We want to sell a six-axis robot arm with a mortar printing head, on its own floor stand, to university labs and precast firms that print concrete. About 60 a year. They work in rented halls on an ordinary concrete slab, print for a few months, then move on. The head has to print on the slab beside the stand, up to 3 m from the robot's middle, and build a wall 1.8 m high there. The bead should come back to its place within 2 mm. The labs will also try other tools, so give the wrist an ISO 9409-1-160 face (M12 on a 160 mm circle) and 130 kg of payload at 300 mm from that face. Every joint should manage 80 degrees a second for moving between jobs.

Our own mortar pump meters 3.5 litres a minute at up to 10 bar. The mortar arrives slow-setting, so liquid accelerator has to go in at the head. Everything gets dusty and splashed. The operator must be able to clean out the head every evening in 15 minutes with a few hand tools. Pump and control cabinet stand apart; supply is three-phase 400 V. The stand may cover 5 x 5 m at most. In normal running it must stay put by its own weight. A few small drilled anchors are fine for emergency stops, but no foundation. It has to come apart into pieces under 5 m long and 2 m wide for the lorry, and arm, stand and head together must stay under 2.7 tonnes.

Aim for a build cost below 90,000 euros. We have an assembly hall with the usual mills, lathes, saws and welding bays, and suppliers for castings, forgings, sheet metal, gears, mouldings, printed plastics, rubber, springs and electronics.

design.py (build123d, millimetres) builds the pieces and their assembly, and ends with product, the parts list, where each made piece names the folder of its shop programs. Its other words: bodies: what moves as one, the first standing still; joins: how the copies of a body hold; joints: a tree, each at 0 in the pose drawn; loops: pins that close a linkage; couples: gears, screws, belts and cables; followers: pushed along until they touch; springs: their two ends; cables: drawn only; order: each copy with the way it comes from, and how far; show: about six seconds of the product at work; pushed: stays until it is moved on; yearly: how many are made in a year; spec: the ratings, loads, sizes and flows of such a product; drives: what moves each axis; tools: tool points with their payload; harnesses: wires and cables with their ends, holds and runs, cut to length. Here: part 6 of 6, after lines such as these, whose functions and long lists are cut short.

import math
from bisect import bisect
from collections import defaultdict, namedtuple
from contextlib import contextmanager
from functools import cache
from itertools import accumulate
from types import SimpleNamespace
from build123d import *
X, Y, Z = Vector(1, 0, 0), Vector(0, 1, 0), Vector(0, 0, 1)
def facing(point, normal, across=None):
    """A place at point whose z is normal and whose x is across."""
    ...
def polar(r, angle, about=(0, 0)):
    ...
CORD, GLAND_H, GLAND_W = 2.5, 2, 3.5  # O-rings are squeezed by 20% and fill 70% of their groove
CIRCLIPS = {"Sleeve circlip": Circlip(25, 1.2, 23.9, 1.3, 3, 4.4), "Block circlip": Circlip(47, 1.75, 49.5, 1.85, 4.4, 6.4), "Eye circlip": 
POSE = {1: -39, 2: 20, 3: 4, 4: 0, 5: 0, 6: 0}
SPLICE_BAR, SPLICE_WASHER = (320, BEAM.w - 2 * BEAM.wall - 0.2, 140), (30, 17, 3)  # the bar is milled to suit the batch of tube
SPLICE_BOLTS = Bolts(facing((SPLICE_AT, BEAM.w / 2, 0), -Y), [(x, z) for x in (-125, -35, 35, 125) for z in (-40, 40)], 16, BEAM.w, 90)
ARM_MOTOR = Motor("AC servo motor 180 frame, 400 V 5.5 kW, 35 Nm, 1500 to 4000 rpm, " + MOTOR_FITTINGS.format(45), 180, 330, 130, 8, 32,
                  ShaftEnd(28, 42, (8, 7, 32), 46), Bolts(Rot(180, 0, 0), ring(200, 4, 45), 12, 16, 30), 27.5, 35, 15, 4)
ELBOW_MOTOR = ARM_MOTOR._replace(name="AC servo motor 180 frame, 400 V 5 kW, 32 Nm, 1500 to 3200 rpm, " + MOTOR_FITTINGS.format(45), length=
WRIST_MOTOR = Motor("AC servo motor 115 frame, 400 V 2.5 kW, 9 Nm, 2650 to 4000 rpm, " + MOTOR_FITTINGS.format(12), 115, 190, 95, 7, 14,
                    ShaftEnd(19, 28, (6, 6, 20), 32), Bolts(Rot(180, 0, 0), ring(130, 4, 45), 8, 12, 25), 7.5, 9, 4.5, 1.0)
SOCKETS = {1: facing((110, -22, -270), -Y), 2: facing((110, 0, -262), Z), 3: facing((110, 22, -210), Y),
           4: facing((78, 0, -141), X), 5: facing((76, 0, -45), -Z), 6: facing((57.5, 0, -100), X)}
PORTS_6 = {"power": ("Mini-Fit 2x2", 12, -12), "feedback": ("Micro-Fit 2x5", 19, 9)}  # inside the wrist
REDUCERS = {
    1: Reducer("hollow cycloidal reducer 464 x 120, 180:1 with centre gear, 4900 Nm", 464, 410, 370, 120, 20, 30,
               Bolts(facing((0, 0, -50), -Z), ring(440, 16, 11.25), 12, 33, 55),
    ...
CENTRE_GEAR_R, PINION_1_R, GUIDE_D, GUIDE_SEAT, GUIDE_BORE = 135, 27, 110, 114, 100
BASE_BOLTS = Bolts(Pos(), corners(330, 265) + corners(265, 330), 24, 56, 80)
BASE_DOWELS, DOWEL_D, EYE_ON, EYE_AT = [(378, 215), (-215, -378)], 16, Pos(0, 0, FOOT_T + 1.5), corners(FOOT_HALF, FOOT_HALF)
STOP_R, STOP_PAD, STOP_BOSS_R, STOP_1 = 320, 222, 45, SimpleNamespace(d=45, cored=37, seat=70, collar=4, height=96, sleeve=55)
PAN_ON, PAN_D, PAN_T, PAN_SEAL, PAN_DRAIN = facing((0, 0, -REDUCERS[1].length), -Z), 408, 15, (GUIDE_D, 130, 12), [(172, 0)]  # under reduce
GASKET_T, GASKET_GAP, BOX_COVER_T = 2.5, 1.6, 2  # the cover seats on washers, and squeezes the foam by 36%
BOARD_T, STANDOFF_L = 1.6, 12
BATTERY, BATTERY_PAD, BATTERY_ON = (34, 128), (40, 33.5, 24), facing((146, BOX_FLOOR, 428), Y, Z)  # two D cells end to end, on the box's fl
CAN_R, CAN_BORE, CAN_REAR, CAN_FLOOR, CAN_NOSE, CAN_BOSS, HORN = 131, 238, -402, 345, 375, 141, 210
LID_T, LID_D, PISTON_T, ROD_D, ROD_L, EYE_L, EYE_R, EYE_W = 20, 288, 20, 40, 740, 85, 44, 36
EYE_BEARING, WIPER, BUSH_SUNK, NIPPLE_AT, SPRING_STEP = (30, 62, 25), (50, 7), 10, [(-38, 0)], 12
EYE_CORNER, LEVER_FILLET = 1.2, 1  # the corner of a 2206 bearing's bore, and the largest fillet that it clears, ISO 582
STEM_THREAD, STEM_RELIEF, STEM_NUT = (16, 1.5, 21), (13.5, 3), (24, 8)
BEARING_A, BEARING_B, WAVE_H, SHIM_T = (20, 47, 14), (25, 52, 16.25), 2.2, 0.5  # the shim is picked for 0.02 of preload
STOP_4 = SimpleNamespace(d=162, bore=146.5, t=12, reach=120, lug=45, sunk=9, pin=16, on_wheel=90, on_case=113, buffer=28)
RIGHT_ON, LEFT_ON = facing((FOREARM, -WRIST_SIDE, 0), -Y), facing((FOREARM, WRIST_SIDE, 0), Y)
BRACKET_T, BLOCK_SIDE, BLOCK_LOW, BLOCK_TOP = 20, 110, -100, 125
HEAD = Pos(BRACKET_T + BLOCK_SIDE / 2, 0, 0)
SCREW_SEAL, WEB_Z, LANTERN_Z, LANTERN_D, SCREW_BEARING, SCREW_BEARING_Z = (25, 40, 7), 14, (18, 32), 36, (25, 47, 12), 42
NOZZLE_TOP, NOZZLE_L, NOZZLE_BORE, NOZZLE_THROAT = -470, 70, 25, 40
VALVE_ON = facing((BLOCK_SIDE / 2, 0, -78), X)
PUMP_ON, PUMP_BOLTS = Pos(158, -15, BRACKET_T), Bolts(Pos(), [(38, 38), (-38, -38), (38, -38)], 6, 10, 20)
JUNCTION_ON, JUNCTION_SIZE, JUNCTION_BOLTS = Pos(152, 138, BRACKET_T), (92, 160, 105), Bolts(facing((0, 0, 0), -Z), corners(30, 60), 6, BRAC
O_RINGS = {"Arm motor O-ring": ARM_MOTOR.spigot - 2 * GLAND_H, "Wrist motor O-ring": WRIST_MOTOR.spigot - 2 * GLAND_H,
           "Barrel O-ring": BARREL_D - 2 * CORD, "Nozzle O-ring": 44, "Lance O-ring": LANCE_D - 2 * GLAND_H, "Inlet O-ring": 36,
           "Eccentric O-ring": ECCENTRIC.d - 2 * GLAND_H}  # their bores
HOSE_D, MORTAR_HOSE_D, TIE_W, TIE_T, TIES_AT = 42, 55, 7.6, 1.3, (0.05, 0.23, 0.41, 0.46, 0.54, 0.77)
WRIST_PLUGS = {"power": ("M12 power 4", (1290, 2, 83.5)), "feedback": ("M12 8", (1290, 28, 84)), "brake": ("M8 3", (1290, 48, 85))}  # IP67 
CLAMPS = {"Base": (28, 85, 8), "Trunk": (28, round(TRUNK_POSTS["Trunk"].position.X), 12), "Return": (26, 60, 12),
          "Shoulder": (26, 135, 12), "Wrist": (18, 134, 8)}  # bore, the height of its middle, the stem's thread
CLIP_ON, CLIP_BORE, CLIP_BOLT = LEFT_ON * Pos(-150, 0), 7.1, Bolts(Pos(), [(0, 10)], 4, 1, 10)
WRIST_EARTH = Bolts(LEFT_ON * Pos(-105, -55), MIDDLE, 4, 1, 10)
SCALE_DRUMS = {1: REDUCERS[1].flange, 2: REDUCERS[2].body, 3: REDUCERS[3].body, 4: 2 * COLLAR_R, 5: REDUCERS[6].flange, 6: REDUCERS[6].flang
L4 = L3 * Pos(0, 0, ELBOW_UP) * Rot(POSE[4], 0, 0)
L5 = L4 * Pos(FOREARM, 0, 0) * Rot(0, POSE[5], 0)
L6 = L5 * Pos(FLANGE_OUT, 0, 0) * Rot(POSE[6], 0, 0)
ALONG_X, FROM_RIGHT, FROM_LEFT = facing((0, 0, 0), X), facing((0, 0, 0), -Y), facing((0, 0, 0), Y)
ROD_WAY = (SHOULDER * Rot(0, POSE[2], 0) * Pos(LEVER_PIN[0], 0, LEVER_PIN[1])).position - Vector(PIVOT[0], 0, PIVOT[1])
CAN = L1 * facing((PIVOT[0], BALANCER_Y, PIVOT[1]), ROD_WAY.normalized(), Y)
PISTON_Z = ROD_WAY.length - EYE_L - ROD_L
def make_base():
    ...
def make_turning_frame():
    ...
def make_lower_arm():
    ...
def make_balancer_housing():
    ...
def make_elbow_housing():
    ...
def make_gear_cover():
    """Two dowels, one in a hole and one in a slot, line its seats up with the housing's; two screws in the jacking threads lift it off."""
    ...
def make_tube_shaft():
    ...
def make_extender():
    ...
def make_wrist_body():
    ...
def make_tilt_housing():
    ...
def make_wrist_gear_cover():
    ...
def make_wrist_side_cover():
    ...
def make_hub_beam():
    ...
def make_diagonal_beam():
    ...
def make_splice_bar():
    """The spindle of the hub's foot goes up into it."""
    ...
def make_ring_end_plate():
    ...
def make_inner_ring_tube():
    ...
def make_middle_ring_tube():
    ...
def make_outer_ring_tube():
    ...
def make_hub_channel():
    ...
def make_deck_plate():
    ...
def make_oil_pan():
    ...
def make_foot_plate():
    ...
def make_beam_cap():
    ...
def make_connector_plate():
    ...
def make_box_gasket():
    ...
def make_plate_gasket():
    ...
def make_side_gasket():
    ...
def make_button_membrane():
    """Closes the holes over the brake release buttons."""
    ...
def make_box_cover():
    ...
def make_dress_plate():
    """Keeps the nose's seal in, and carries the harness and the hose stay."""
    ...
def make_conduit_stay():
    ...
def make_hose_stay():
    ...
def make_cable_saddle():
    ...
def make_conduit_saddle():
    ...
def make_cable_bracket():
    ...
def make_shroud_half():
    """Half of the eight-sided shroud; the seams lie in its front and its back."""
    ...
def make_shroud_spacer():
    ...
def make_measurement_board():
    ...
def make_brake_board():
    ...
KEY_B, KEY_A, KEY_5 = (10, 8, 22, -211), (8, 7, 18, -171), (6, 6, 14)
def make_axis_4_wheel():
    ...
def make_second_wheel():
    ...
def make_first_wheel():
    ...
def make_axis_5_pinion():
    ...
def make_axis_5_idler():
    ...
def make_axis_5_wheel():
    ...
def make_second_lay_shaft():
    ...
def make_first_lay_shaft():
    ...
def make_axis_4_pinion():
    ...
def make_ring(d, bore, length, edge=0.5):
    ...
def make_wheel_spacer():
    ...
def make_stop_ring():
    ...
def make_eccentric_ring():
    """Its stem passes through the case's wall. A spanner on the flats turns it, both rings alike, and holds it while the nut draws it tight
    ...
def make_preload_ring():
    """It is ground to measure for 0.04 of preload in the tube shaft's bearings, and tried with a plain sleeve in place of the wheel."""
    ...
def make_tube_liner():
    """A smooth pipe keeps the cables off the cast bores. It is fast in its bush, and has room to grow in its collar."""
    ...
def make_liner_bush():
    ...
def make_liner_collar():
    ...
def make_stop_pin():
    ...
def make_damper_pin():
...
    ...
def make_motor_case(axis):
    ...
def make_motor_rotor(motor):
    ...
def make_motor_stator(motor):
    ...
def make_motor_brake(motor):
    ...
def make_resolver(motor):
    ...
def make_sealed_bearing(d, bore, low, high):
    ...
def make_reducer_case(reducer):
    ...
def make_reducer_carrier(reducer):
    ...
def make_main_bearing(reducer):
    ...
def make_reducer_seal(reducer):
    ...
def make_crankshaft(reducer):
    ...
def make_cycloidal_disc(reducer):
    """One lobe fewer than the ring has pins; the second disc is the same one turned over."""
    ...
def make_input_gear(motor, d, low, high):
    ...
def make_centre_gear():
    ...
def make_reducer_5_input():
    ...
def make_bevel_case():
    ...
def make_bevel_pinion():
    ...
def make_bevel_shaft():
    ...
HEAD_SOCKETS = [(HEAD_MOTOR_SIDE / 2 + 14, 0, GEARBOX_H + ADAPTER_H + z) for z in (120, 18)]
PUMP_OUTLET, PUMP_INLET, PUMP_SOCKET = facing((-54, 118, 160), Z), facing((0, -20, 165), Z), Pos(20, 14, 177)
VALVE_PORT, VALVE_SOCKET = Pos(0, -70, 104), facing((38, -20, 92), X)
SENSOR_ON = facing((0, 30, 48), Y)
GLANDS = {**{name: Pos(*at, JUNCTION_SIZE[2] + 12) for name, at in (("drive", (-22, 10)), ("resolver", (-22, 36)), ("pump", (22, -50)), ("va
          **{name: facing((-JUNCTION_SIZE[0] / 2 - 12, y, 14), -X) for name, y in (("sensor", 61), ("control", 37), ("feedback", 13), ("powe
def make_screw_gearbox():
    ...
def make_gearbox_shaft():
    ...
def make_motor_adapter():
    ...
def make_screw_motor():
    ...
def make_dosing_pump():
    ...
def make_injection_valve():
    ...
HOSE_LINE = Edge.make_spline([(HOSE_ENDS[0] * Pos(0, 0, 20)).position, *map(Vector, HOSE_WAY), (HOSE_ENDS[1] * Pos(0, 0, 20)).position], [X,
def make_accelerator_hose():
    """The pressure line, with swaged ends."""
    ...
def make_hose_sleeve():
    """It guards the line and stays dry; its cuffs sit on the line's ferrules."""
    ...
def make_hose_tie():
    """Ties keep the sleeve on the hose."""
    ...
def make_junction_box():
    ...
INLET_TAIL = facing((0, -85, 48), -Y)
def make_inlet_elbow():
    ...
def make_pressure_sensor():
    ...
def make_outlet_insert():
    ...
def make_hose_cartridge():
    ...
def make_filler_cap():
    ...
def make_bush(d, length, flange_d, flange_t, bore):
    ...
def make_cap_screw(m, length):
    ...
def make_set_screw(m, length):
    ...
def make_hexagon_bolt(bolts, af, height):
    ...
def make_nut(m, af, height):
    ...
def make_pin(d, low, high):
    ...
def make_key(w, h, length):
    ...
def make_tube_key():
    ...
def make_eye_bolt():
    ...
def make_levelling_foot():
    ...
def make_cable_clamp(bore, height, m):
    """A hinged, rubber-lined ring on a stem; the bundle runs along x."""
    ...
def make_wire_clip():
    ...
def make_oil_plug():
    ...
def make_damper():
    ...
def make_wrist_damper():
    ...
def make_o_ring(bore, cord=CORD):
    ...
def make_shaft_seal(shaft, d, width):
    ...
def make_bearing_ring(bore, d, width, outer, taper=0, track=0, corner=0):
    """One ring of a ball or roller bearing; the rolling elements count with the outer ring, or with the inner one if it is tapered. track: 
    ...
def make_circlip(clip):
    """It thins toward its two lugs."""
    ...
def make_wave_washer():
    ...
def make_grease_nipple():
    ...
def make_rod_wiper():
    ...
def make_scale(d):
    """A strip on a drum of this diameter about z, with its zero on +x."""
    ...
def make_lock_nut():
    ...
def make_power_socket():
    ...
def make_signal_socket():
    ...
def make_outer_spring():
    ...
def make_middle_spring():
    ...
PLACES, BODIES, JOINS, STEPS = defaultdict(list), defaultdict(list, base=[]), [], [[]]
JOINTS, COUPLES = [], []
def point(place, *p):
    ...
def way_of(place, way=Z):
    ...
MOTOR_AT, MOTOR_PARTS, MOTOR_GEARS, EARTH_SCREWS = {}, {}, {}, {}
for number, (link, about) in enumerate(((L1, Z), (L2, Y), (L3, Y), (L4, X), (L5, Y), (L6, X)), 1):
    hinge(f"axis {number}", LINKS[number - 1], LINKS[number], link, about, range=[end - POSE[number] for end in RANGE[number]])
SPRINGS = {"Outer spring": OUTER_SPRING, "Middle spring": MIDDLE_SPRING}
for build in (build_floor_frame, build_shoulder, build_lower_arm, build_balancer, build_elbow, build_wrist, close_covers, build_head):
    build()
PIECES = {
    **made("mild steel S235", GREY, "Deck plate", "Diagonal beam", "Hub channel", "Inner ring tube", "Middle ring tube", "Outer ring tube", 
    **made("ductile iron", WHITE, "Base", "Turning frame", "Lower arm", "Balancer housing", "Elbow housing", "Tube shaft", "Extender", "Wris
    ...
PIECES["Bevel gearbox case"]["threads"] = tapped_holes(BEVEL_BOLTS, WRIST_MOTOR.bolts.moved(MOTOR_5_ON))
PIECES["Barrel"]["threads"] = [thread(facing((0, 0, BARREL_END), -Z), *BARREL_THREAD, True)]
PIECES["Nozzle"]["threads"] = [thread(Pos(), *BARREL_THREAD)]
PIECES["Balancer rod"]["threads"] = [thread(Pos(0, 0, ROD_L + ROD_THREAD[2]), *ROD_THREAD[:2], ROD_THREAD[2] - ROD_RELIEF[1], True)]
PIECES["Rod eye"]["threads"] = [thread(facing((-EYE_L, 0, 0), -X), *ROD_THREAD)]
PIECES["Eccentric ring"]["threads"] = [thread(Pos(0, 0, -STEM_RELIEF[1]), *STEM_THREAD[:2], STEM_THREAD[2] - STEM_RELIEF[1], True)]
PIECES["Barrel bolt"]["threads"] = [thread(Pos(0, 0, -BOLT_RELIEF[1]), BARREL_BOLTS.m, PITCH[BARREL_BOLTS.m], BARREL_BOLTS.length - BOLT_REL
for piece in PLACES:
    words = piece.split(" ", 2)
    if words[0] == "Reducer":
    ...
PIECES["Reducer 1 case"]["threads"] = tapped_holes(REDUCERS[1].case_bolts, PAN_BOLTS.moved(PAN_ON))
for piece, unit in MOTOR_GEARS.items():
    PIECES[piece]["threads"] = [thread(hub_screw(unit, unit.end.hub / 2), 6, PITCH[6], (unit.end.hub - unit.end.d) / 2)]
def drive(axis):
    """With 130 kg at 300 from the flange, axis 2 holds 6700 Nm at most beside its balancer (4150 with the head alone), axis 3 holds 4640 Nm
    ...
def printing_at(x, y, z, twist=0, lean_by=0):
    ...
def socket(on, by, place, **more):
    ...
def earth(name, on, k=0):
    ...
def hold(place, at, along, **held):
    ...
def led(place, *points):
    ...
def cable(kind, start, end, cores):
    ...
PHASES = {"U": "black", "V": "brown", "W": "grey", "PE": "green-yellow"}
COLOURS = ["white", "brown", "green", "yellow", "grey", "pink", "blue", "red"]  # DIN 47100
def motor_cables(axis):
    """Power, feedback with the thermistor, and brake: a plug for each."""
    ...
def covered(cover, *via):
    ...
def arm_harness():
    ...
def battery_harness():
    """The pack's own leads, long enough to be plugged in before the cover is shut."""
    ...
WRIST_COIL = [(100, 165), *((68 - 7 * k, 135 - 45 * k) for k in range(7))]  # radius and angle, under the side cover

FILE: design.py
def wrist_harness():
    """Fine wires and screened pairs, all for 600 V, which coil round axis 5 like a clock spring, between a clip on each link. The phases have a plug to themselves at each end."""
    power, feedback, brake = (each["cores"] for each in motor_cables(6))
    wires = [[net, f"brake.{pin}", f"motor feedback.{5 * k}", f"AWG22 600 V PTFE flex {colour}", amps] for k, (net, _, pin, colour, amps) in enumerate(brake, 1)]
    for k, (net, _, pin, colour, amps) in enumerate(power, 1):
        stations = [f"power.{pin}", *["earth.1"] * (net == "PE"), f"motor power.{k}"]
        wires += [[net, a, b, f"AWG20 600 V PTFE flex {colour}", amps] for a, b in zip(stations, stations[1:])]
    pairs = [{**cable("2x0.14 screened robot cable, twisted pair, PTFE 600 V", "feedback", "motor feedback",
                      [(net, pin, k + 1 + 5 * row, colour, amps) for row, (net, _, pin, colour, amps) in enumerate(feedback[2 * k:2 * k + 2])]), "d": 2.2} for k in range(4)]
    return {"name": "Wrist", "after": "@wrist",
            "ends": {**{port: socket("Wrist body-1", kind, L4 * facing(at, X, Z), mates=f"Arm.{port}6") for port, (kind, at) in WRIST_PLUGS.items()},
                     **{f"motor {port}": socket("Motor 6 case-1", kind, MOTOR_AT[6] * SOCKETS[6] * Pos(0, y)) for port, (kind, _, y) in PORTS_6.items()},
                     "earth": earth("wrist", L4 * WRIST_EARTH.on * Rot(0, 0, 110))},
            "holds": {"join": hold(L4, (1378, 70, 55), (0.2, 1, -0.8)), "fork": hold(L5, (6, 100, -9), (0, -1, 0.5)),
                      **{name: hold(on, (0, 0, CLIP_BORE / 2 + 1.2), X, by=f"Wire clip-{k}") for k, (name, on) in enumerate(zip(("clip", "tilt"), PLACES["Wire clip"]), 1)}},
            "runs": [*([port, length, "join"] for port, length in zip(WRIST_PLUGS, (95, 80, 75))), covered("braid", "join", 125, *led(L4, (1388, 112, 22)), "clip"),
                     covered("braid", "clip", 355, *led(L4 * LEFT_ON, *((*polar(r, angle), 5) for r, angle in WRIST_COIL)), "tilt"),
                     ["tilt", 58, *led(L4 * LEFT_ON, (-11, 15, 3), (3, 16, -5)), "fork"], ["fork", 40, "motor power"], ["fork", 38, "motor feedback"], ["clip", 72, "earth"]],
            "wires": wires, "cables": pairs}


def head_harnesses():
    head, flange = L6 * HEAD, L6 * ALONG_X
    power, resolver = (head * Pos(0, 0, BLOCK_TOP) * facing(p, X) for p in HEAD_SOCKETS)
    cores = {"drive": [(f"{phase}7", colour, 2 * (phase != "PE")) for phase, colour in PHASES.items()],
             "resolver": [(net, colour, 0.05) for net, colour in zip(("R1", "R2", "S1", "S3", "S2", "S4"), COLOURS)],
             "pump": [("+24VP", "brown", 2.5), ("DOSE", "black", 0.01), ("0VP", "blue", 2.5)],
             "valve": [("VALVE", "brown", 0.4), ("0VV", "blue", 0.4)], "sensor": [("+24VS", "brown", 0.02), ("PRESSURE", "blue", 0.02)]}
    cores.update(power=cores["drive"], feedback=cores["resolver"], control=cores["pump"] + cores["valve"] + cores["sensor"])

    def lead(name, runs, holds=(), **ends):
        """Cables from the junction box, each through a gland of its own; an end is the cable's kind and its socket."""
        glands = {f"{end} gland": socket("Junction box-1", "lead", flange * JUNCTION_ON * GLANDS[end]) for end in ends}
        return {"name": name, "ends": {**glands, **{end: plug for end, (_, plug) in ends.items()}}, "holds": dict(holds), "runs": runs,
                "cables": [cable(kind, f"{end} gland", end, [(net, k, k, colour, amps) for k, (net, colour, amps) in enumerate(cores[end], 1)]) for end, (kind, _) in ends.items()]}

    def supply(end, kind, length, *way):
        return lead(f"Head {end}", [[f"{end} gland", length, *led(head, *way), end]], **{end: (kind, socket("Inlet elbow-1", "open", SUPPLY_ENDS[end] * Rot(180, 0, 0), body="head"))})

    fittings = {name: socket(f"Hose cartridge-{k + 1}", "fitting", PLACES["Hose cartridge"][k] * Pos(0, 0, 8)) for k, name in enumerate(("tank", "pump"))}
    return [lead("Motor", [["drive gland", 190, "tie", 305, *led(head, (245, 25, 295), (180, 5, 375)), "drive"], ["resolver gland", 185, "tie", 215, *led(head, (215, 28, 268)), "resolver"]],
                 {"tie": hold(head, HOSE_LINE @ 0.83 + Vector(-23, 0, 15), HOSE_LINE % 0.83, tie="Hose sleeve-1")},
                 drive=("4x0.5 screened cable", socket("Screw motor-1", "M12 power 4", power)),
                 resolver=("6x0.14 screened cable, twisted pairs", socket("Screw motor-1", "M12 8", resolver))),
            lead("Pump", [["pump gland", 230, *led(head, (185, 176, 75)), "pump"]], pump=("3x0.34 cable", socket("Dosing pump-1", "M12 4", flange * PUMP_ON * PUMP_SOCKET))),
            lead("Valve", [["valve gland", 315, *led(head, (135, 150, 70), (150, 118, -60)), "valve"]], valve=("2x0.25 cable", socket("Injection valve-1", "M8 3", head * VALVE_ON * VALVE_SOCKET))),
            lead("Sensor", [["sensor gland", 275, *led(head, (-58, 0, 205), (-35, -75, 190)), "sensor"]],
                 sensor=("2x0.25 screened cable", socket("Pressure sensor-1", "M12 5", head * INLET_ON * SENSOR_ON * Pos(0, 0, 58)))),
            supply("power", "4x1.0 screened cable", 395, (-62, 0, 127), (-62, -72, 105), (-40, -88, 20)),
            supply("feedback", "6x0.14 screened cable, twisted pairs", 425, (-60, 0, 151), (-58, -85, 120), (-42, -99, 20)),
            supply("control", "7x0.34 screened cable", 457, (-60, 0, 175), (-55, -98, 135), (-42, -111, 20)),
            {"name": "Suction", "ends": fittings, "runs": [["tank", 225, *led(head, (130, 100, -70), (175, 150, -60)), "pump"]],
             "cables": [{"kind": "PU hose 6x4", "d": 6, "from": "tank", "to": "pump"}]}]


MORTAR_END = L6 * HEAD * INLET_ON * INLET_TAIL
SUPPLY_ENDS = {name: MORTAR_END * Pos(*polar(37, angle)) for name, angle in (("power", 208), ("feedback", 193), ("control", 178))}


def hanging(d, start, aside=0):
    """The mortar hose, and the head's cables beside it, hang from the head to the floor. They belong to pump and cabinet, and are only drawn"""
    way = [(-1535, -1580, 925), (-1493, -1470, 680), (-1410, -1280, 390), (-1300, -1080, 170), (-1220, -830, d / 2 + 10),
           *((x, y, d / 2) for x, y in ((-1090, -500), (-920, -50), (-1040, 230), (-1577, 368), (-2190, 540)))]
    return {"d": d, "finish": "black rubber", "through": [["head", point(start), way_of(start)], *(["base", [x + aside, y + aside * (z > 300 or y > 0), z]] for x, y, z in way)]}


def placed(name, piece):
    return [place * piece for place in PLACES[name]]


if __name__ == "__main__":
    assembly = Compound(children=[
        *placed("Deck plate", make_deck_plate()),  # Deck plate
        *placed("Hub beam", make_hub_beam()),  # Hub beam
        *placed("Splice bar", make_splice_bar()),  # Splice bar
        *placed("Splice bolt", make_hexagon_bolt(SPLICE_BOLTS, 24, 10)),  # Splice bolt
        *placed("Splice washer", make_ring(*SPLICE_WASHER, 0)),  # Splice washer
        *placed("Splice nut", make_nut(16, 24, 14.8)),  # Splice nut
        *placed("Diagonal beam", make_diagonal_beam()),  # Diagonal beam
        *placed("Hub channel", make_hub_channel()),  # Hub channel
        *placed("Inner ring tube", make_inner_ring_tube()),  # Inner ring tube
        *placed("Middle ring tube", make_middle_ring_tube()),  # Middle ring tube
        *placed("Outer ring tube", make_outer_ring_tube()),  # Outer ring tube
        *placed("Ring end plate", make_ring_end_plate()),  # Ring end plate
        *placed("Screw M12x90", make_cap_screw(12, 90)),  # Screw M12x90
        *placed("Ring nut", make_nut(12, 18, 10.8)),  # Ring nut
        *placed("Beam cap", make_beam_cap()),  # Beam cap
        *placed("Foot plate", make_foot_plate()),  # Foot plate
        *placed("Levelling foot", make_levelling_foot()),  # Levelling foot
        *placed("Foot nut", make_nut(24, 36, 21.5)),  # Foot nut
        *placed("Turning frame", make_turning_frame()),  # Turning frame
        *placed("Cable guide", make_cable_guide()),  # Cable guide
        *placed("Reducer 1 centre gear", make_centre_gear()),  # Reducer 1 centre gear
        *placed("Reducer 1 case", make_reducer_case(REDUCERS[1])),  # Reducer 1 case
        *placed("Reducer 1 carrier", make_reducer_carrier(REDUCERS[1])),  # Reducer 1 carrier
        *placed("Reducer 1 main bearing", make_main_bearing(REDUCERS[1])),  # Reducer 1 main bearing
        *placed("Reducer 1 seal", make_reducer_seal(REDUCERS[1])),  # Reducer 1 seal
        *placed("Reducer 1 crankshaft", make_crankshaft(REDUCERS[1])),  # Reducer 1 crankshaft
        *placed("Reducer 1 disc", make_cycloidal_disc(REDUCERS[1])),  # Reducer 1 disc
        *placed("Screw M16x130", make_cap_screw(16, 130)),  # Screw M16x130
        *placed("Oil pan", make_oil_pan()),  # Oil pan
        *placed("Guide seal", make_shaft_seal(*PAN_SEAL)),  # Guide seal
        *placed("Screw plug", make_oil_plug()),  # Screw plug
        *placed("Screw M5x25", make_cap_screw(5, 25)),  # Screw M5x25
        *placed("Stop pin", make_stop_pin()),  # Stop pin
        *placed("Stop sleeve", make_ring(STOP_1.sleeve, STOP_1.d - 1, 90)),  # Stop sleeve
        *placed("Base", make_base()),  # Base
        *placed("Eye bolt", make_eye_bolt()),  # Eye bolt
        *placed("Base cable clamp", make_cable_clamp(*CLAMPS["Base"])),  # Base cable clamp
        *placed("Screw M12x55", make_cap_screw(12, 55)),  # Screw M12x55
        *placed("Base dowel", make_pin(DOWEL_D, 0, 50)),  # Base dowel
        *placed("Base washer", make_ring(44, 25, 4, 0)),  # Base washer
        *placed("Base bolt", make_hexagon_bolt(BASE_BOLTS, 36, 15)),  # Base bolt
        *placed("Cable bracket", make_cable_bracket()),  # Cable bracket
        *placed("Screw M6x16", make_cap_screw(6, 16)),  # Screw M6x16
        *placed("Screw M12x20", make_cap_screw(12, 20)),  # Screw M12x20
        *placed("Motor 1 case", make_motor_case(1)),  # Motor 1 case
        *placed("Arm motor rotor", make_motor_rotor(ARM_MOTOR)),  # Arm motor rotor
        *placed("Arm motor stator", make_motor_stator(ARM_MOTOR)),  # Arm motor stator
        *placed("Arm motor brake", make_motor_brake(ARM_MOTOR)),  # Arm motor brake
        *placed("Arm motor resolver", make_resolver(ARM_MOTOR)),  # Arm motor resolver
        *placed("Arm motor bearing", make_sealed_bearing(*motor_inside(ARM_MOTOR).bearing)),  # Arm motor bearing
        *placed("Arm motor O-ring", make_o_ring(O_RINGS["Arm motor O-ring"])),  # Arm motor O-ring
        *placed("Reducer 1 pinion", make_input_gear(ARM_MOTOR, 2 * PINION_1_R, 32, 46)),  # Reducer 1 pinion
        *placed("Hub screw", make_set_screw(6, 6)),  # Hub screw
        *placed("Screw M12x30", make_cap_screw(12, 30)),  # Screw M12x30
        *placed("Cable bush", make_cable_bush()),  # Cable bush
        *placed("Shoulder cable clamp", make_cable_clamp(*CLAMPS["Shoulder"])),  # Shoulder cable clamp
        *placed("Trunk cable clamp", make_cable_clamp(*CLAMPS["Trunk"])),  # Trunk cable clamp
        *placed("Return cable clamp", make_cable_clamp(*CLAMPS["Return"])),  # Return cable clamp
        *placed("Reducer 2 case", make_reducer_case(REDUCERS[2])),  # Reducer 2 case
        *placed("Reducer 2 carrier", make_reducer_carrier(REDUCERS[2])),  # Reducer 2 carrier
        *placed("Reducer 2 main bearing", make_main_bearing(REDUCERS[2])),  # Reducer 2 main bearing
        *placed("Reducer 2 seal", make_reducer_seal(REDUCERS[2])),  # Reducer 2 seal
        *placed("Reducer 2 O-ring", make_o_ring(REDUCERS[2].body - 2 * GLAND_H)),  # Reducer 2 O-ring
        *placed("Reducer 2 crankshaft", make_crankshaft(REDUCERS[2])),  # Reducer 2 crankshaft
        *placed("Reducer 2 disc", make_cycloidal_disc(REDUCERS[2])),  # Reducer 2 disc
        *placed("Lower arm", make_lower_arm()),  # Lower arm
        *placed("Damper pin", make_damper_pin()),  # Damper pin
        *placed("Damper", make_damper()),  # Damper
        *placed("Hose guard", make_hose_guard()),  # Hose guard
        *placed("Screw M16x60", make_cap_screw(16, 60)),  # Screw M16x60
        *placed("Motor 2 case", make_motor_case(2)),  # Motor 2 case
        *placed("Reducer 2 input gear", make_input_gear(ARM_MOTOR, 2 * REDUCERS[2].sun, 90, 118)),  # Reducer 2 input gear
        *placed("Balancer housing", make_balancer_housing()),  # Balancer housing

        *placed("Rod bush", make_bush(46, 30, WIPER[0] - 0.2, BUSH_SUNK - WIPER[1], ROD_D + 0.08)),  # Rod bush
        *placed("Rod wiper", make_rod_wiper()),  # Rod wiper
        *placed("Trunnion bush", make_bush(36, 16, 42, 2, 30)),  # Trunnion bush
        *placed("Outer spring", make_outer_spring()),  # Outer spring
        *placed("Middle spring", make_middle_spring()),  # Middle spring
        *placed("Balancer rod", make_balancer_rod()),  # Balancer rod
        *placed("Balancer piston", make_balancer_piston()),  # Balancer piston
        *placed("Guide ring", make_guide_ring()),  # Guide ring
        *placed("Screw M20x60", make_cap_screw(20, 60)),  # Screw M20x60
        *placed("Rod eye", make_rod_eye()),  # Rod eye
        *placed("Eye circlip", make_circlip(CIRCLIPS["Eye circlip"])),  # Eye circlip
        *placed("Grease nipple", make_grease_nipple()),  # Grease nipple
        *placed("Rod eye bearing outer ring", make_bearing_ring(*EYE_BEARING, True)),  # Rod eye bearing outer ring
        *placed("Rod eye bearing inner ring", make_bearing_ring(*EYE_BEARING, False, corner=EYE_CORNER)),  # Rod eye bearing inner ring
        *placed("Balancer lid", make_balancer_lid()),  # Balancer lid
        *placed("Screw M10x35", make_cap_screw(10, 35)),  # Screw M10x35
        *placed("Trunnion pin", make_trunnion_pin()),  # Trunnion pin
        *placed("Screw M8x25", make_cap_screw(8, 25)),  # Screw M8x25
        *placed("Lever pin", make_lever_pin()),  # Lever pin
        *placed("Pin washer", make_pin_washer()),  # Pin washer
        *placed("Screw M12x25", make_cap_screw(12, 25)),  # Screw M12x25
        *placed("Elbow housing", make_elbow_housing()),  # Elbow housing
        *placed("Front tube bearing outer ring", make_bearing_ring(140, 190, 32, True, 12)),  # Front tube bearing outer ring
        *placed("Front tube bearing inner ring", make_bearing_ring(140, 190, 32, False, 12)),  # Front tube bearing inner ring
        *placed("Nose seal", make_shaft_seal(160, 190, 13)),  # Nose seal
        *placed("Dress plate", make_dress_plate()),  # Dress plate
        *placed("Hose stay", make_hose_stay()),  # Hose stay
        *placed("Hose rest", make_hose_rest()),  # Hose rest
        *placed("Hose cradle", make_hose_cradle()),  # Hose cradle
        *placed("Screw M6x20", make_cap_screw(6, 20)),  # Screw M6x20
        *placed("Screw M8x20", make_cap_screw(8, 20)),  # Screw M8x20
        *placed("Conduit stay", make_conduit_stay()),  # Conduit stay
        *placed("Tube shaft", make_tube_shaft()),  # Tube shaft
        *placed("Preload ring", make_preload_ring()),  # Preload ring
        *placed("Rear tube bearing outer ring", make_bearing_ring(130, 180, 32, True, 12)),  # Rear tube bearing outer ring
        *placed("Rear tube bearing inner ring", make_bearing_ring(130, 180, 32, False, 12)),  # Rear tube bearing inner ring
        *placed("Bearing 6204 outer ring", make_bearing_ring(*BEARING_A, True, track=2)),  # Bearing 6204 outer ring
        *placed("Bearing 6204 inner ring", make_bearing_ring(*BEARING_A, False, track=2)),  # Bearing 6204 inner ring
        *placed("Wheel spacer", make_wheel_spacer()),  # Wheel spacer
        *placed("Stop dowel", make_pin(STOP_4.pin, 0, 40)),  # Stop dowel
        *placed("Stop buffer", make_ring(STOP_4.buffer, STOP_4.pin - 0.5, STOP_4.t)),  # Stop buffer
        *placed("Stop ring", make_stop_ring()),  # Stop ring
        *placed("Eccentric ring", make_eccentric_ring()),  # Eccentric ring
        *placed("Eccentric O-ring", make_o_ring(O_RINGS["Eccentric O-ring"])),  # Eccentric O-ring
        *placed("Eccentric nut", make_nut(STEM_THREAD[0], *STEM_NUT)),  # Eccentric nut
        *placed("Lay bearing outer ring", make_bearing_ring(*BEARING_B, True, 6)),  # Lay bearing outer ring
        *placed("Lay bearing inner ring", make_bearing_ring(*BEARING_B, False, 6)),  # Lay bearing inner ring
        *placed("Tube key", make_tube_key()),  # Tube key
        *placed("Axis 4 wheel", make_axis_4_wheel()),  # Axis 4 wheel
        *placed("Lock nut", make_lock_nut()),  # Lock nut
        *placed("First lay shaft", make_first_lay_shaft()),  # First lay shaft
        *placed("First wheel key", make_key(*KEY_A[:3])),  # First wheel key
        *placed("First wheel", make_first_wheel()),  # First wheel
        *placed("Second lay shaft", make_second_lay_shaft()),  # Second lay shaft
        *placed("Second wheel key", make_key(*KEY_B[:3])),  # Second wheel key
        *placed("Second wheel", make_second_wheel()),  # Second wheel
        *placed("Floating bearing outer ring", make_bearing_ring(*BEARING_A, True, track=2)),  # Floating bearing outer ring
        *placed("Floating bearing inner ring", make_bearing_ring(*BEARING_A, False, track=2)),  # Floating bearing inner ring
        *placed("Gear cover", make_gear_cover()),  # Gear cover
        *placed("Cover dowel", make_pin(8, 0, 24)),  # Cover dowel
        *placed("Bearing shim", make_ring(BEARING_B[1] - 0.2, 42, SHIM_T, 0)),  # Bearing shim
        *placed("Wave washer", make_wave_washer()),  # Wave washer
        *placed("Tail seal", make_shaft_seal(120, 150, 12)),  # Tail seal
        *placed("Screw M8x30", make_cap_screw(8, 30)),  # Screw M8x30
        *placed("Reducer 3 case", make_reducer_case(REDUCERS[3])),  # Reducer 3 case
        *placed("Reducer 3 carrier", make_reducer_carrier(REDUCERS[3])),  # Reducer 3 carrier
        *placed("Reducer 3 main bearing", make_main_bearing(REDUCERS[3])),  # Reducer 3 main bearing
        *placed("Reducer 3 seal", make_reducer_seal(REDUCERS[3])),  # Reducer 3 seal
        *placed("Reducer 3 O-ring", make_o_ring(REDUCERS[3].body - 2 * GLAND_H)),  # Reducer 3 O-ring
        *placed("Reducer 3 crankshaft", make_crankshaft(REDUCERS[3])),  # Reducer 3 crankshaft
        *placed("Reducer 3 disc", make_cycloidal_disc(REDUCERS[3])),  # Reducer 3 disc
        *placed("Motor 3 case", make_motor_case(3)),  # Motor 3 case
        *placed("Elbow motor rotor", make_motor_rotor(ELBOW_MOTOR)),  # Elbow motor rotor
        *placed("Elbow motor stator", make_motor_stator(ELBOW_MOTOR)),  # Elbow motor stator
        *placed("Elbow motor brake", make_motor_brake(ELBOW_MOTOR)),  # Elbow motor brake
        *placed("Elbow motor resolver", make_resolver(ELBOW_MOTOR)),  # Elbow motor resolver
        *placed("Elbow motor bearing", make_sealed_bearing(*motor_inside(ELBOW_MOTOR).bearing)),  # Elbow motor bearing
        *placed("Reducer 3 input gear", make_input_gear(ELBOW_MOTOR, 2 * REDUCERS[3].sun, 48, 72)),  # Reducer 3 input gear
        *placed("Motor 4 case", make_motor_case(4)),  # Motor 4 case
        *placed("Wrist motor rotor", make_motor_rotor(WRIST_MOTOR)),  # Wrist motor rotor
        *placed("Wrist motor stator", make_motor_stator(WRIST_MOTOR)),  # Wrist motor stator
        *placed("Wrist motor brake", make_motor_brake(WRIST_MOTOR)),  # Wrist motor brake
        *placed("Wrist motor resolver", make_resolver(WRIST_MOTOR)),  # Wrist motor resolver
        *placed("Wrist motor bearing", make_sealed_bearing(*motor_inside(WRIST_MOTOR).bearing)),  # Wrist motor bearing
        *placed("Wrist motor O-ring", make_o_ring(O_RINGS["Wrist motor O-ring"])),  # Wrist motor O-ring
        *placed("Axis 4 pinion", make_axis_4_pinion()),  # Axis 4 pinion
        *placed("Extender", make_extender()),  # Extender
        *placed("Liner collar", make_liner_collar()),  # Liner collar
        *placed("Liner bush", make_liner_bush()),  # Liner bush
        *placed("Tube liner", make_tube_liner()),  # Tube liner
        *placed("Screw M5x16", make_cap_screw(5, 16)),  # Screw M5x16
        *placed("Wrist body", make_wrist_body()),  # Wrist body
        *placed("Wrist damper", make_wrist_damper()),  # Wrist damper
        *placed("Tilt housing", make_tilt_housing()),  # Tilt housing
        *placed("Motor plate", make_motor_plate()),  # Motor plate
        *placed("Motor 6 case", make_motor_case(6)),  # Motor 6 case
        *placed("Reducer 6 input gear", make_input_gear(WRIST_MOTOR, 2 * REDUCERS[6].sun, 34, 60)),  # Reducer 6 input gear
        *placed("Reducer 6 case", make_reducer_case(REDUCERS[6])),  # Reducer 6 case
        *placed("Reducer 6 carrier", make_reducer_carrier(REDUCERS[6])),  # Reducer 6 carrier
        *placed("Reducer 6 main bearing", make_main_bearing(REDUCERS[6])),  # Reducer 6 main bearing
        *placed("Reducer 6 seal", make_reducer_seal(REDUCERS[6])),  # Reducer 6 seal
        *placed("Reducer 6 O-ring", make_o_ring(REDUCERS[6].body - 2 * GLAND_H)),  # Reducer 6 O-ring
        *placed("Screw M6x70", make_cap_screw(6, 70)),  # Screw M6x70
        *placed("Tool flange", make_tool_flange()),  # Tool flange
        *placed("Flange dowel", make_pin(6, 0, 16)),  # Flange dowel
        *placed("Reducer 5 input shaft", make_reducer_5_input()),  # Reducer 5 input shaft
        *placed("Reducer 5 case", make_reducer_case(REDUCERS[5])),  # Reducer 5 case
        *placed("Reducer 5 carrier", make_reducer_carrier(REDUCERS[5])),  # Reducer 5 carrier
        *placed("Reducer 5 main bearing", make_main_bearing(REDUCERS[5])),  # Reducer 5 main bearing
        *placed("Reducer 5 seal", make_reducer_seal(REDUCERS[5])),  # Reducer 5 seal
        *placed("Reducer 5 O-ring", make_o_ring(REDUCERS[5].body - 2 * GLAND_H)),  # Reducer 5 O-ring
        *placed("Screw M10x80", make_cap_screw(10, 80)),  # Screw M10x80
        *placed("Support bearing outer ring", make_bearing_ring(80, 110, 16, True, track=2)),  # Support bearing outer ring
        *placed("Support bearing inner ring", make_bearing_ring(80, 110, 16, False, track=2)),  # Support bearing inner ring
        *placed("Support trunnion", make_support_trunnion()),  # Support trunnion
        *placed("Screw M6x40", make_cap_screw(6, 40)),  # Screw M6x40
        *placed("Bevel gearbox case", make_bevel_case()),  # Bevel gearbox case
        *placed("Bevel gearbox shaft", make_bevel_shaft()),  # Bevel gearbox shaft
        *placed("Motor 5 case", make_motor_case(5)),  # Motor 5 case
        *placed("Bevel gearbox pinion", make_bevel_pinion()),  # Bevel gearbox pinion
        *placed("Screw M8x35", make_cap_screw(8, 35)),  # Screw M8x35
        *placed("Axis 5 pinion", make_axis_5_pinion()),  # Axis 5 pinion
        *placed("Axis 5 wheel", make_axis_5_wheel()),  # Axis 5 wheel
        *placed("Idler pin", make_idler_pin()),  # Idler pin
        *placed("Axis 5 idler", make_axis_5_idler()),  # Axis 5 idler
        *placed("Screw washer", make_ring(24, 8.4, 2, 0)),  # Screw washer
        *placed("Screw M8x70", make_cap_screw(8, 70)),  # Screw M8x70
        *placed("Wrist gear cover", make_wrist_gear_cover()),  # Wrist gear cover
        *placed("Wrist cable clamp", make_cable_clamp(*CLAMPS["Wrist"])),  # Wrist cable clamp
        *placed("Screw M6x8", make_cap_screw(6, 8)),  # Screw M6x8
        *placed("Screw M6x6", make_cap_screw(6, 6)),  # Screw M6x6
        *placed("Cable saddle", make_cable_saddle()),  # Cable saddle
        *placed("Conduit saddle", make_conduit_saddle()),  # Conduit saddle
        *placed("Plate gasket", make_plate_gasket()),  # Plate gasket
        *placed("Connector plate", make_connector_plate()),  # Connector plate
        *placed("Power socket", make_power_socket()),  # Power socket
        *placed("Screw M4x10", make_cap_screw(4, 10)),  # Screw M4x10
        *placed("Signal socket", make_signal_socket()),  # Signal socket
        *placed("Screw M4x5", make_cap_screw(4, 5)),  # Screw M4x5
        *placed("Box gasket", make_box_gasket()),  # Box gasket
        *placed("Gasket washer", make_ring(12, 6.4, GASKET_GAP, 0)),  # Gasket washer
        *placed("Box cover", make_box_cover()),  # Box cover
        *placed("Standoff", make_ring(4.2, 3, STANDOFF_L, 0)),  # Standoff
        *placed("Button membrane", make_button_membrane()),  # Button membrane
        *placed("Measurement board", make_measurement_board()),  # Measurement board
        *placed("Brake board", make_brake_board()),  # Brake board
        *placed("Battery pack", make_pin(BATTERY[0], -BATTERY[1] / 2, BATTERY[1] / 2)),  # Battery pack
        *placed("Battery pad", make_ring(*BATTERY_PAD, 0)),  # Battery pad
        *placed("Screw M3x8", make_cap_screw(3, 8)),  # Screw M3x8
        *placed("Wire clip", make_wire_clip()),  # Wire clip
        *placed("Wrist side cover", make_wrist_side_cover()),  # Wrist side cover
        *placed("Side gasket", make_side_gasket()),  # Side gasket
        *placed("Axis 1 scale", make_scale(SCALE_DRUMS[1])),  # Axis 1 scale
        *placed("Axis 2 scale", make_scale(SCALE_DRUMS[2])),  # Axis 2 scale
        *placed("Axis 3 scale", make_scale(SCALE_DRUMS[3])),  # Axis 3 scale
        *placed("Axis 4 scale", make_scale(SCALE_DRUMS[4])),  # Axis 4 scale
        *placed("Axis 5 scale", make_scale(SCALE_DRUMS[5])),  # Axis 5 scale
        *placed("Axis 6 scale", make_scale(SCALE_DRUMS[6])),  # Axis 6 scale
        *placed("Pilot ring", make_pilot_ring()),  # Pilot ring
        *placed("Tool dowel", make_pin(12, 0, 24)),  # Tool dowel
        *placed("Feed block", make_feed_block()),  # Feed block
        *placed("Head bracket", make_head_bracket()),  # Head bracket
        *placed("Screw M10x25", make_cap_screw(10, 25)),  # Screw M10x25
        *placed("Barrel", make_barrel()),  # Barrel
        *placed("Barrel flange", make_barrel_flange()),  # Barrel flange
        *placed("Barrel bolt", make_barrel_bolt()),  # Barrel bolt
        *placed("Barrel O-ring", make_o_ring(O_RINGS["Barrel O-ring"])),  # Barrel O-ring
        *placed("Drive sleeve", make_drive_sleeve()),  # Drive sleeve
        *placed("Screw shaft", make_screw_shaft()),  # Screw shaft
        *placed("Shaft O-ring", make_o_ring(*SHAFT_RING)),  # Shaft O-ring
        *placed("Bonded seal", make_ring(*BONDED_SEAL, 0)),  # Bonded seal
        *placed("Screw M8x60", make_cap_screw(8, 60)),  # Screw M8x60
        *placed("Bearing 6005 outer ring", make_bearing_ring(*SCREW_BEARING, True, track=1.5)),  # Bearing 6005 outer ring
        *placed("Bearing 6005 inner ring", make_bearing_ring(*SCREW_BEARING, False, track=1.5)),  # Bearing 6005 inner ring
        *placed("Screw seal", make_shaft_seal(*SCREW_SEAL)),  # Screw seal
        *placed("Bearing seal", make_shaft_seal(*SCREW_SEAL)),  # Bearing seal
        *placed("Sleeve circlip", make_circlip(CIRCLIPS["Sleeve circlip"])),  # Sleeve circlip
        *placed("Block circlip", make_circlip(CIRCLIPS["Block circlip"])),  # Block circlip
        *placed("Screw gearbox", make_screw_gearbox()),  # Screw gearbox
        *placed("Motor adapter", make_motor_adapter()),  # Motor adapter
        *placed("Screw motor", make_screw_motor()),  # Screw motor
        *placed("Screw gearbox shaft", make_gearbox_shaft()),  # Screw gearbox shaft
        *placed("Screw flight", make_screw_flight()),  # Screw flight
        *placed("Mixing flight", make_mixing_flight()),  # Mixing flight
        *placed("Shroud spacer", make_shroud_spacer()),  # Shroud spacer
        *placed("Set screw", make_set_screw(8, 25)),  # Set screw
        *placed("Shroud half", make_shroud_half()),  # Shroud half
        *placed("Screw M5x10", make_cap_screw(5, 10)),  # Screw M5x10
        *placed("Nozzle", make_nozzle()),  # Nozzle
        *placed("Nozzle O-ring", make_o_ring(O_RINGS["Nozzle O-ring"])),  # Nozzle O-ring
        *placed("Lance O-ring", make_o_ring(O_RINGS["Lance O-ring"])),  # Lance O-ring
        *placed("Screw M12x40", make_cap_screw(12, 40)),  # Screw M12x40
        *placed("Junction box", make_junction_box()),  # Junction box
        *placed("Screw M6x30", make_cap_screw(6, 30)),  # Screw M6x30
        *placed("Dosing pump", make_dosing_pump()),  # Dosing pump
        *placed("Injection valve", make_injection_valve()),  # Injection valve
        *placed("Accelerator tank", make_accelerator_tank()),  # Accelerator tank
        *placed("Filler cap", make_filler_cap()),  # Filler cap
        *placed("Outlet insert", make_outlet_insert()),  # Outlet insert
        *placed("Hose cartridge", make_hose_cartridge()),  # Hose cartridge
        *placed("Inlet elbow", make_inlet_elbow()),  # Inlet elbow
        *placed("Inlet O-ring", make_o_ring(O_RINGS["Inlet O-ring"])),  # Inlet O-ring
        *placed("Pressure sensor", make_pressure_sensor()),  # Pressure sensor
        *placed("Accelerator hose", make_accelerator_hose()),  # Accelerator hose
        *placed("Hose sleeve", make_hose_sleeve()),  # Hose sleeve
        *placed("Hose tie", make_hose_tie()),  # Hose tie
    ])

product = {
    "name": "Six-axis construction printing robot",
    "yearly": 60,
    "pieces": PIECES,
    "bodies": dict(BODIES),
    "joins": JOINS,
    "joints": JOINTS,
    "couples": COUPLES,
    "followers": [{"joint": "stop ring", "between": ["Stop ring-1", "Stop dowel-2"], "pushed": True}],
    "loops": [{"between": ["piston", "lower arm"], "at": point(CAN, 0, 0, ROD_WAY.length), "axis": way_of(CAN, X)}],  # the eye's bearing also tilts a little
    "springs": [{"copy": f"{name}-1", "from": ["piston", point(CAN, 0, 0, PISTON_Z + spring.raised)], "to": ["balancer", point(CAN, 0, 0, CAN_FLOOR - spring.raised)]}
                for name, spring in SPRINGS.items()],
    "drives": [*(drive(axis) for axis in POSE), {"joint": "screw", "by": ["Screw motor-1", "Screw gearbox shaft-1"], "rated": 35, "peak": 70, "speed": 1100}],
    "tools": [{"on": "Tool flange-1", "at": point(L6), "payload_kg": 130}],  # the head is part of it
    "harnesses": [arm_harness(), battery_harness(), wrist_harness(), *head_harnesses()],
    "order": STEPS[0],
    "cables": [hanging(MORTAR_HOSE_D, MORTAR_END), *(hanging(d, end, aside) for end, d, aside in zip(SUPPLY_ENDS.values(), (8, 5, 7), (40, 50, 60)))],
    "show": [{"move": printing_at(2350, -1500, 60), "seconds": 1.2},
             {"move": {**printing_at(2450, -600, 60), "screw": 720}, "seconds": 0.9},
             {"move": {**printing_at(3200, 200, 90), "screw": 1440}, "seconds": 1.2},
             {"move": {**printing_at(2700, 600, 400, 25, -30), "screw": 2160}, "seconds": 1.1},
             {"move": printing_at(1500, -900, 1400, -45, 60), "seconds": 1.7}],
    "spec": {"grams": 2265000,
             "volts": 400, "mates": [["Tool flange-1", "PCD 160"]],
             "flows": [{"of": "mortar", "bar": 10, "in": point(MORTAR_END, 0, 0, -4), "out": point(L6 * HEAD, 0, 0, NOZZLE_TOP - NOZZLE_L + 3), "bore": 8}]},
}
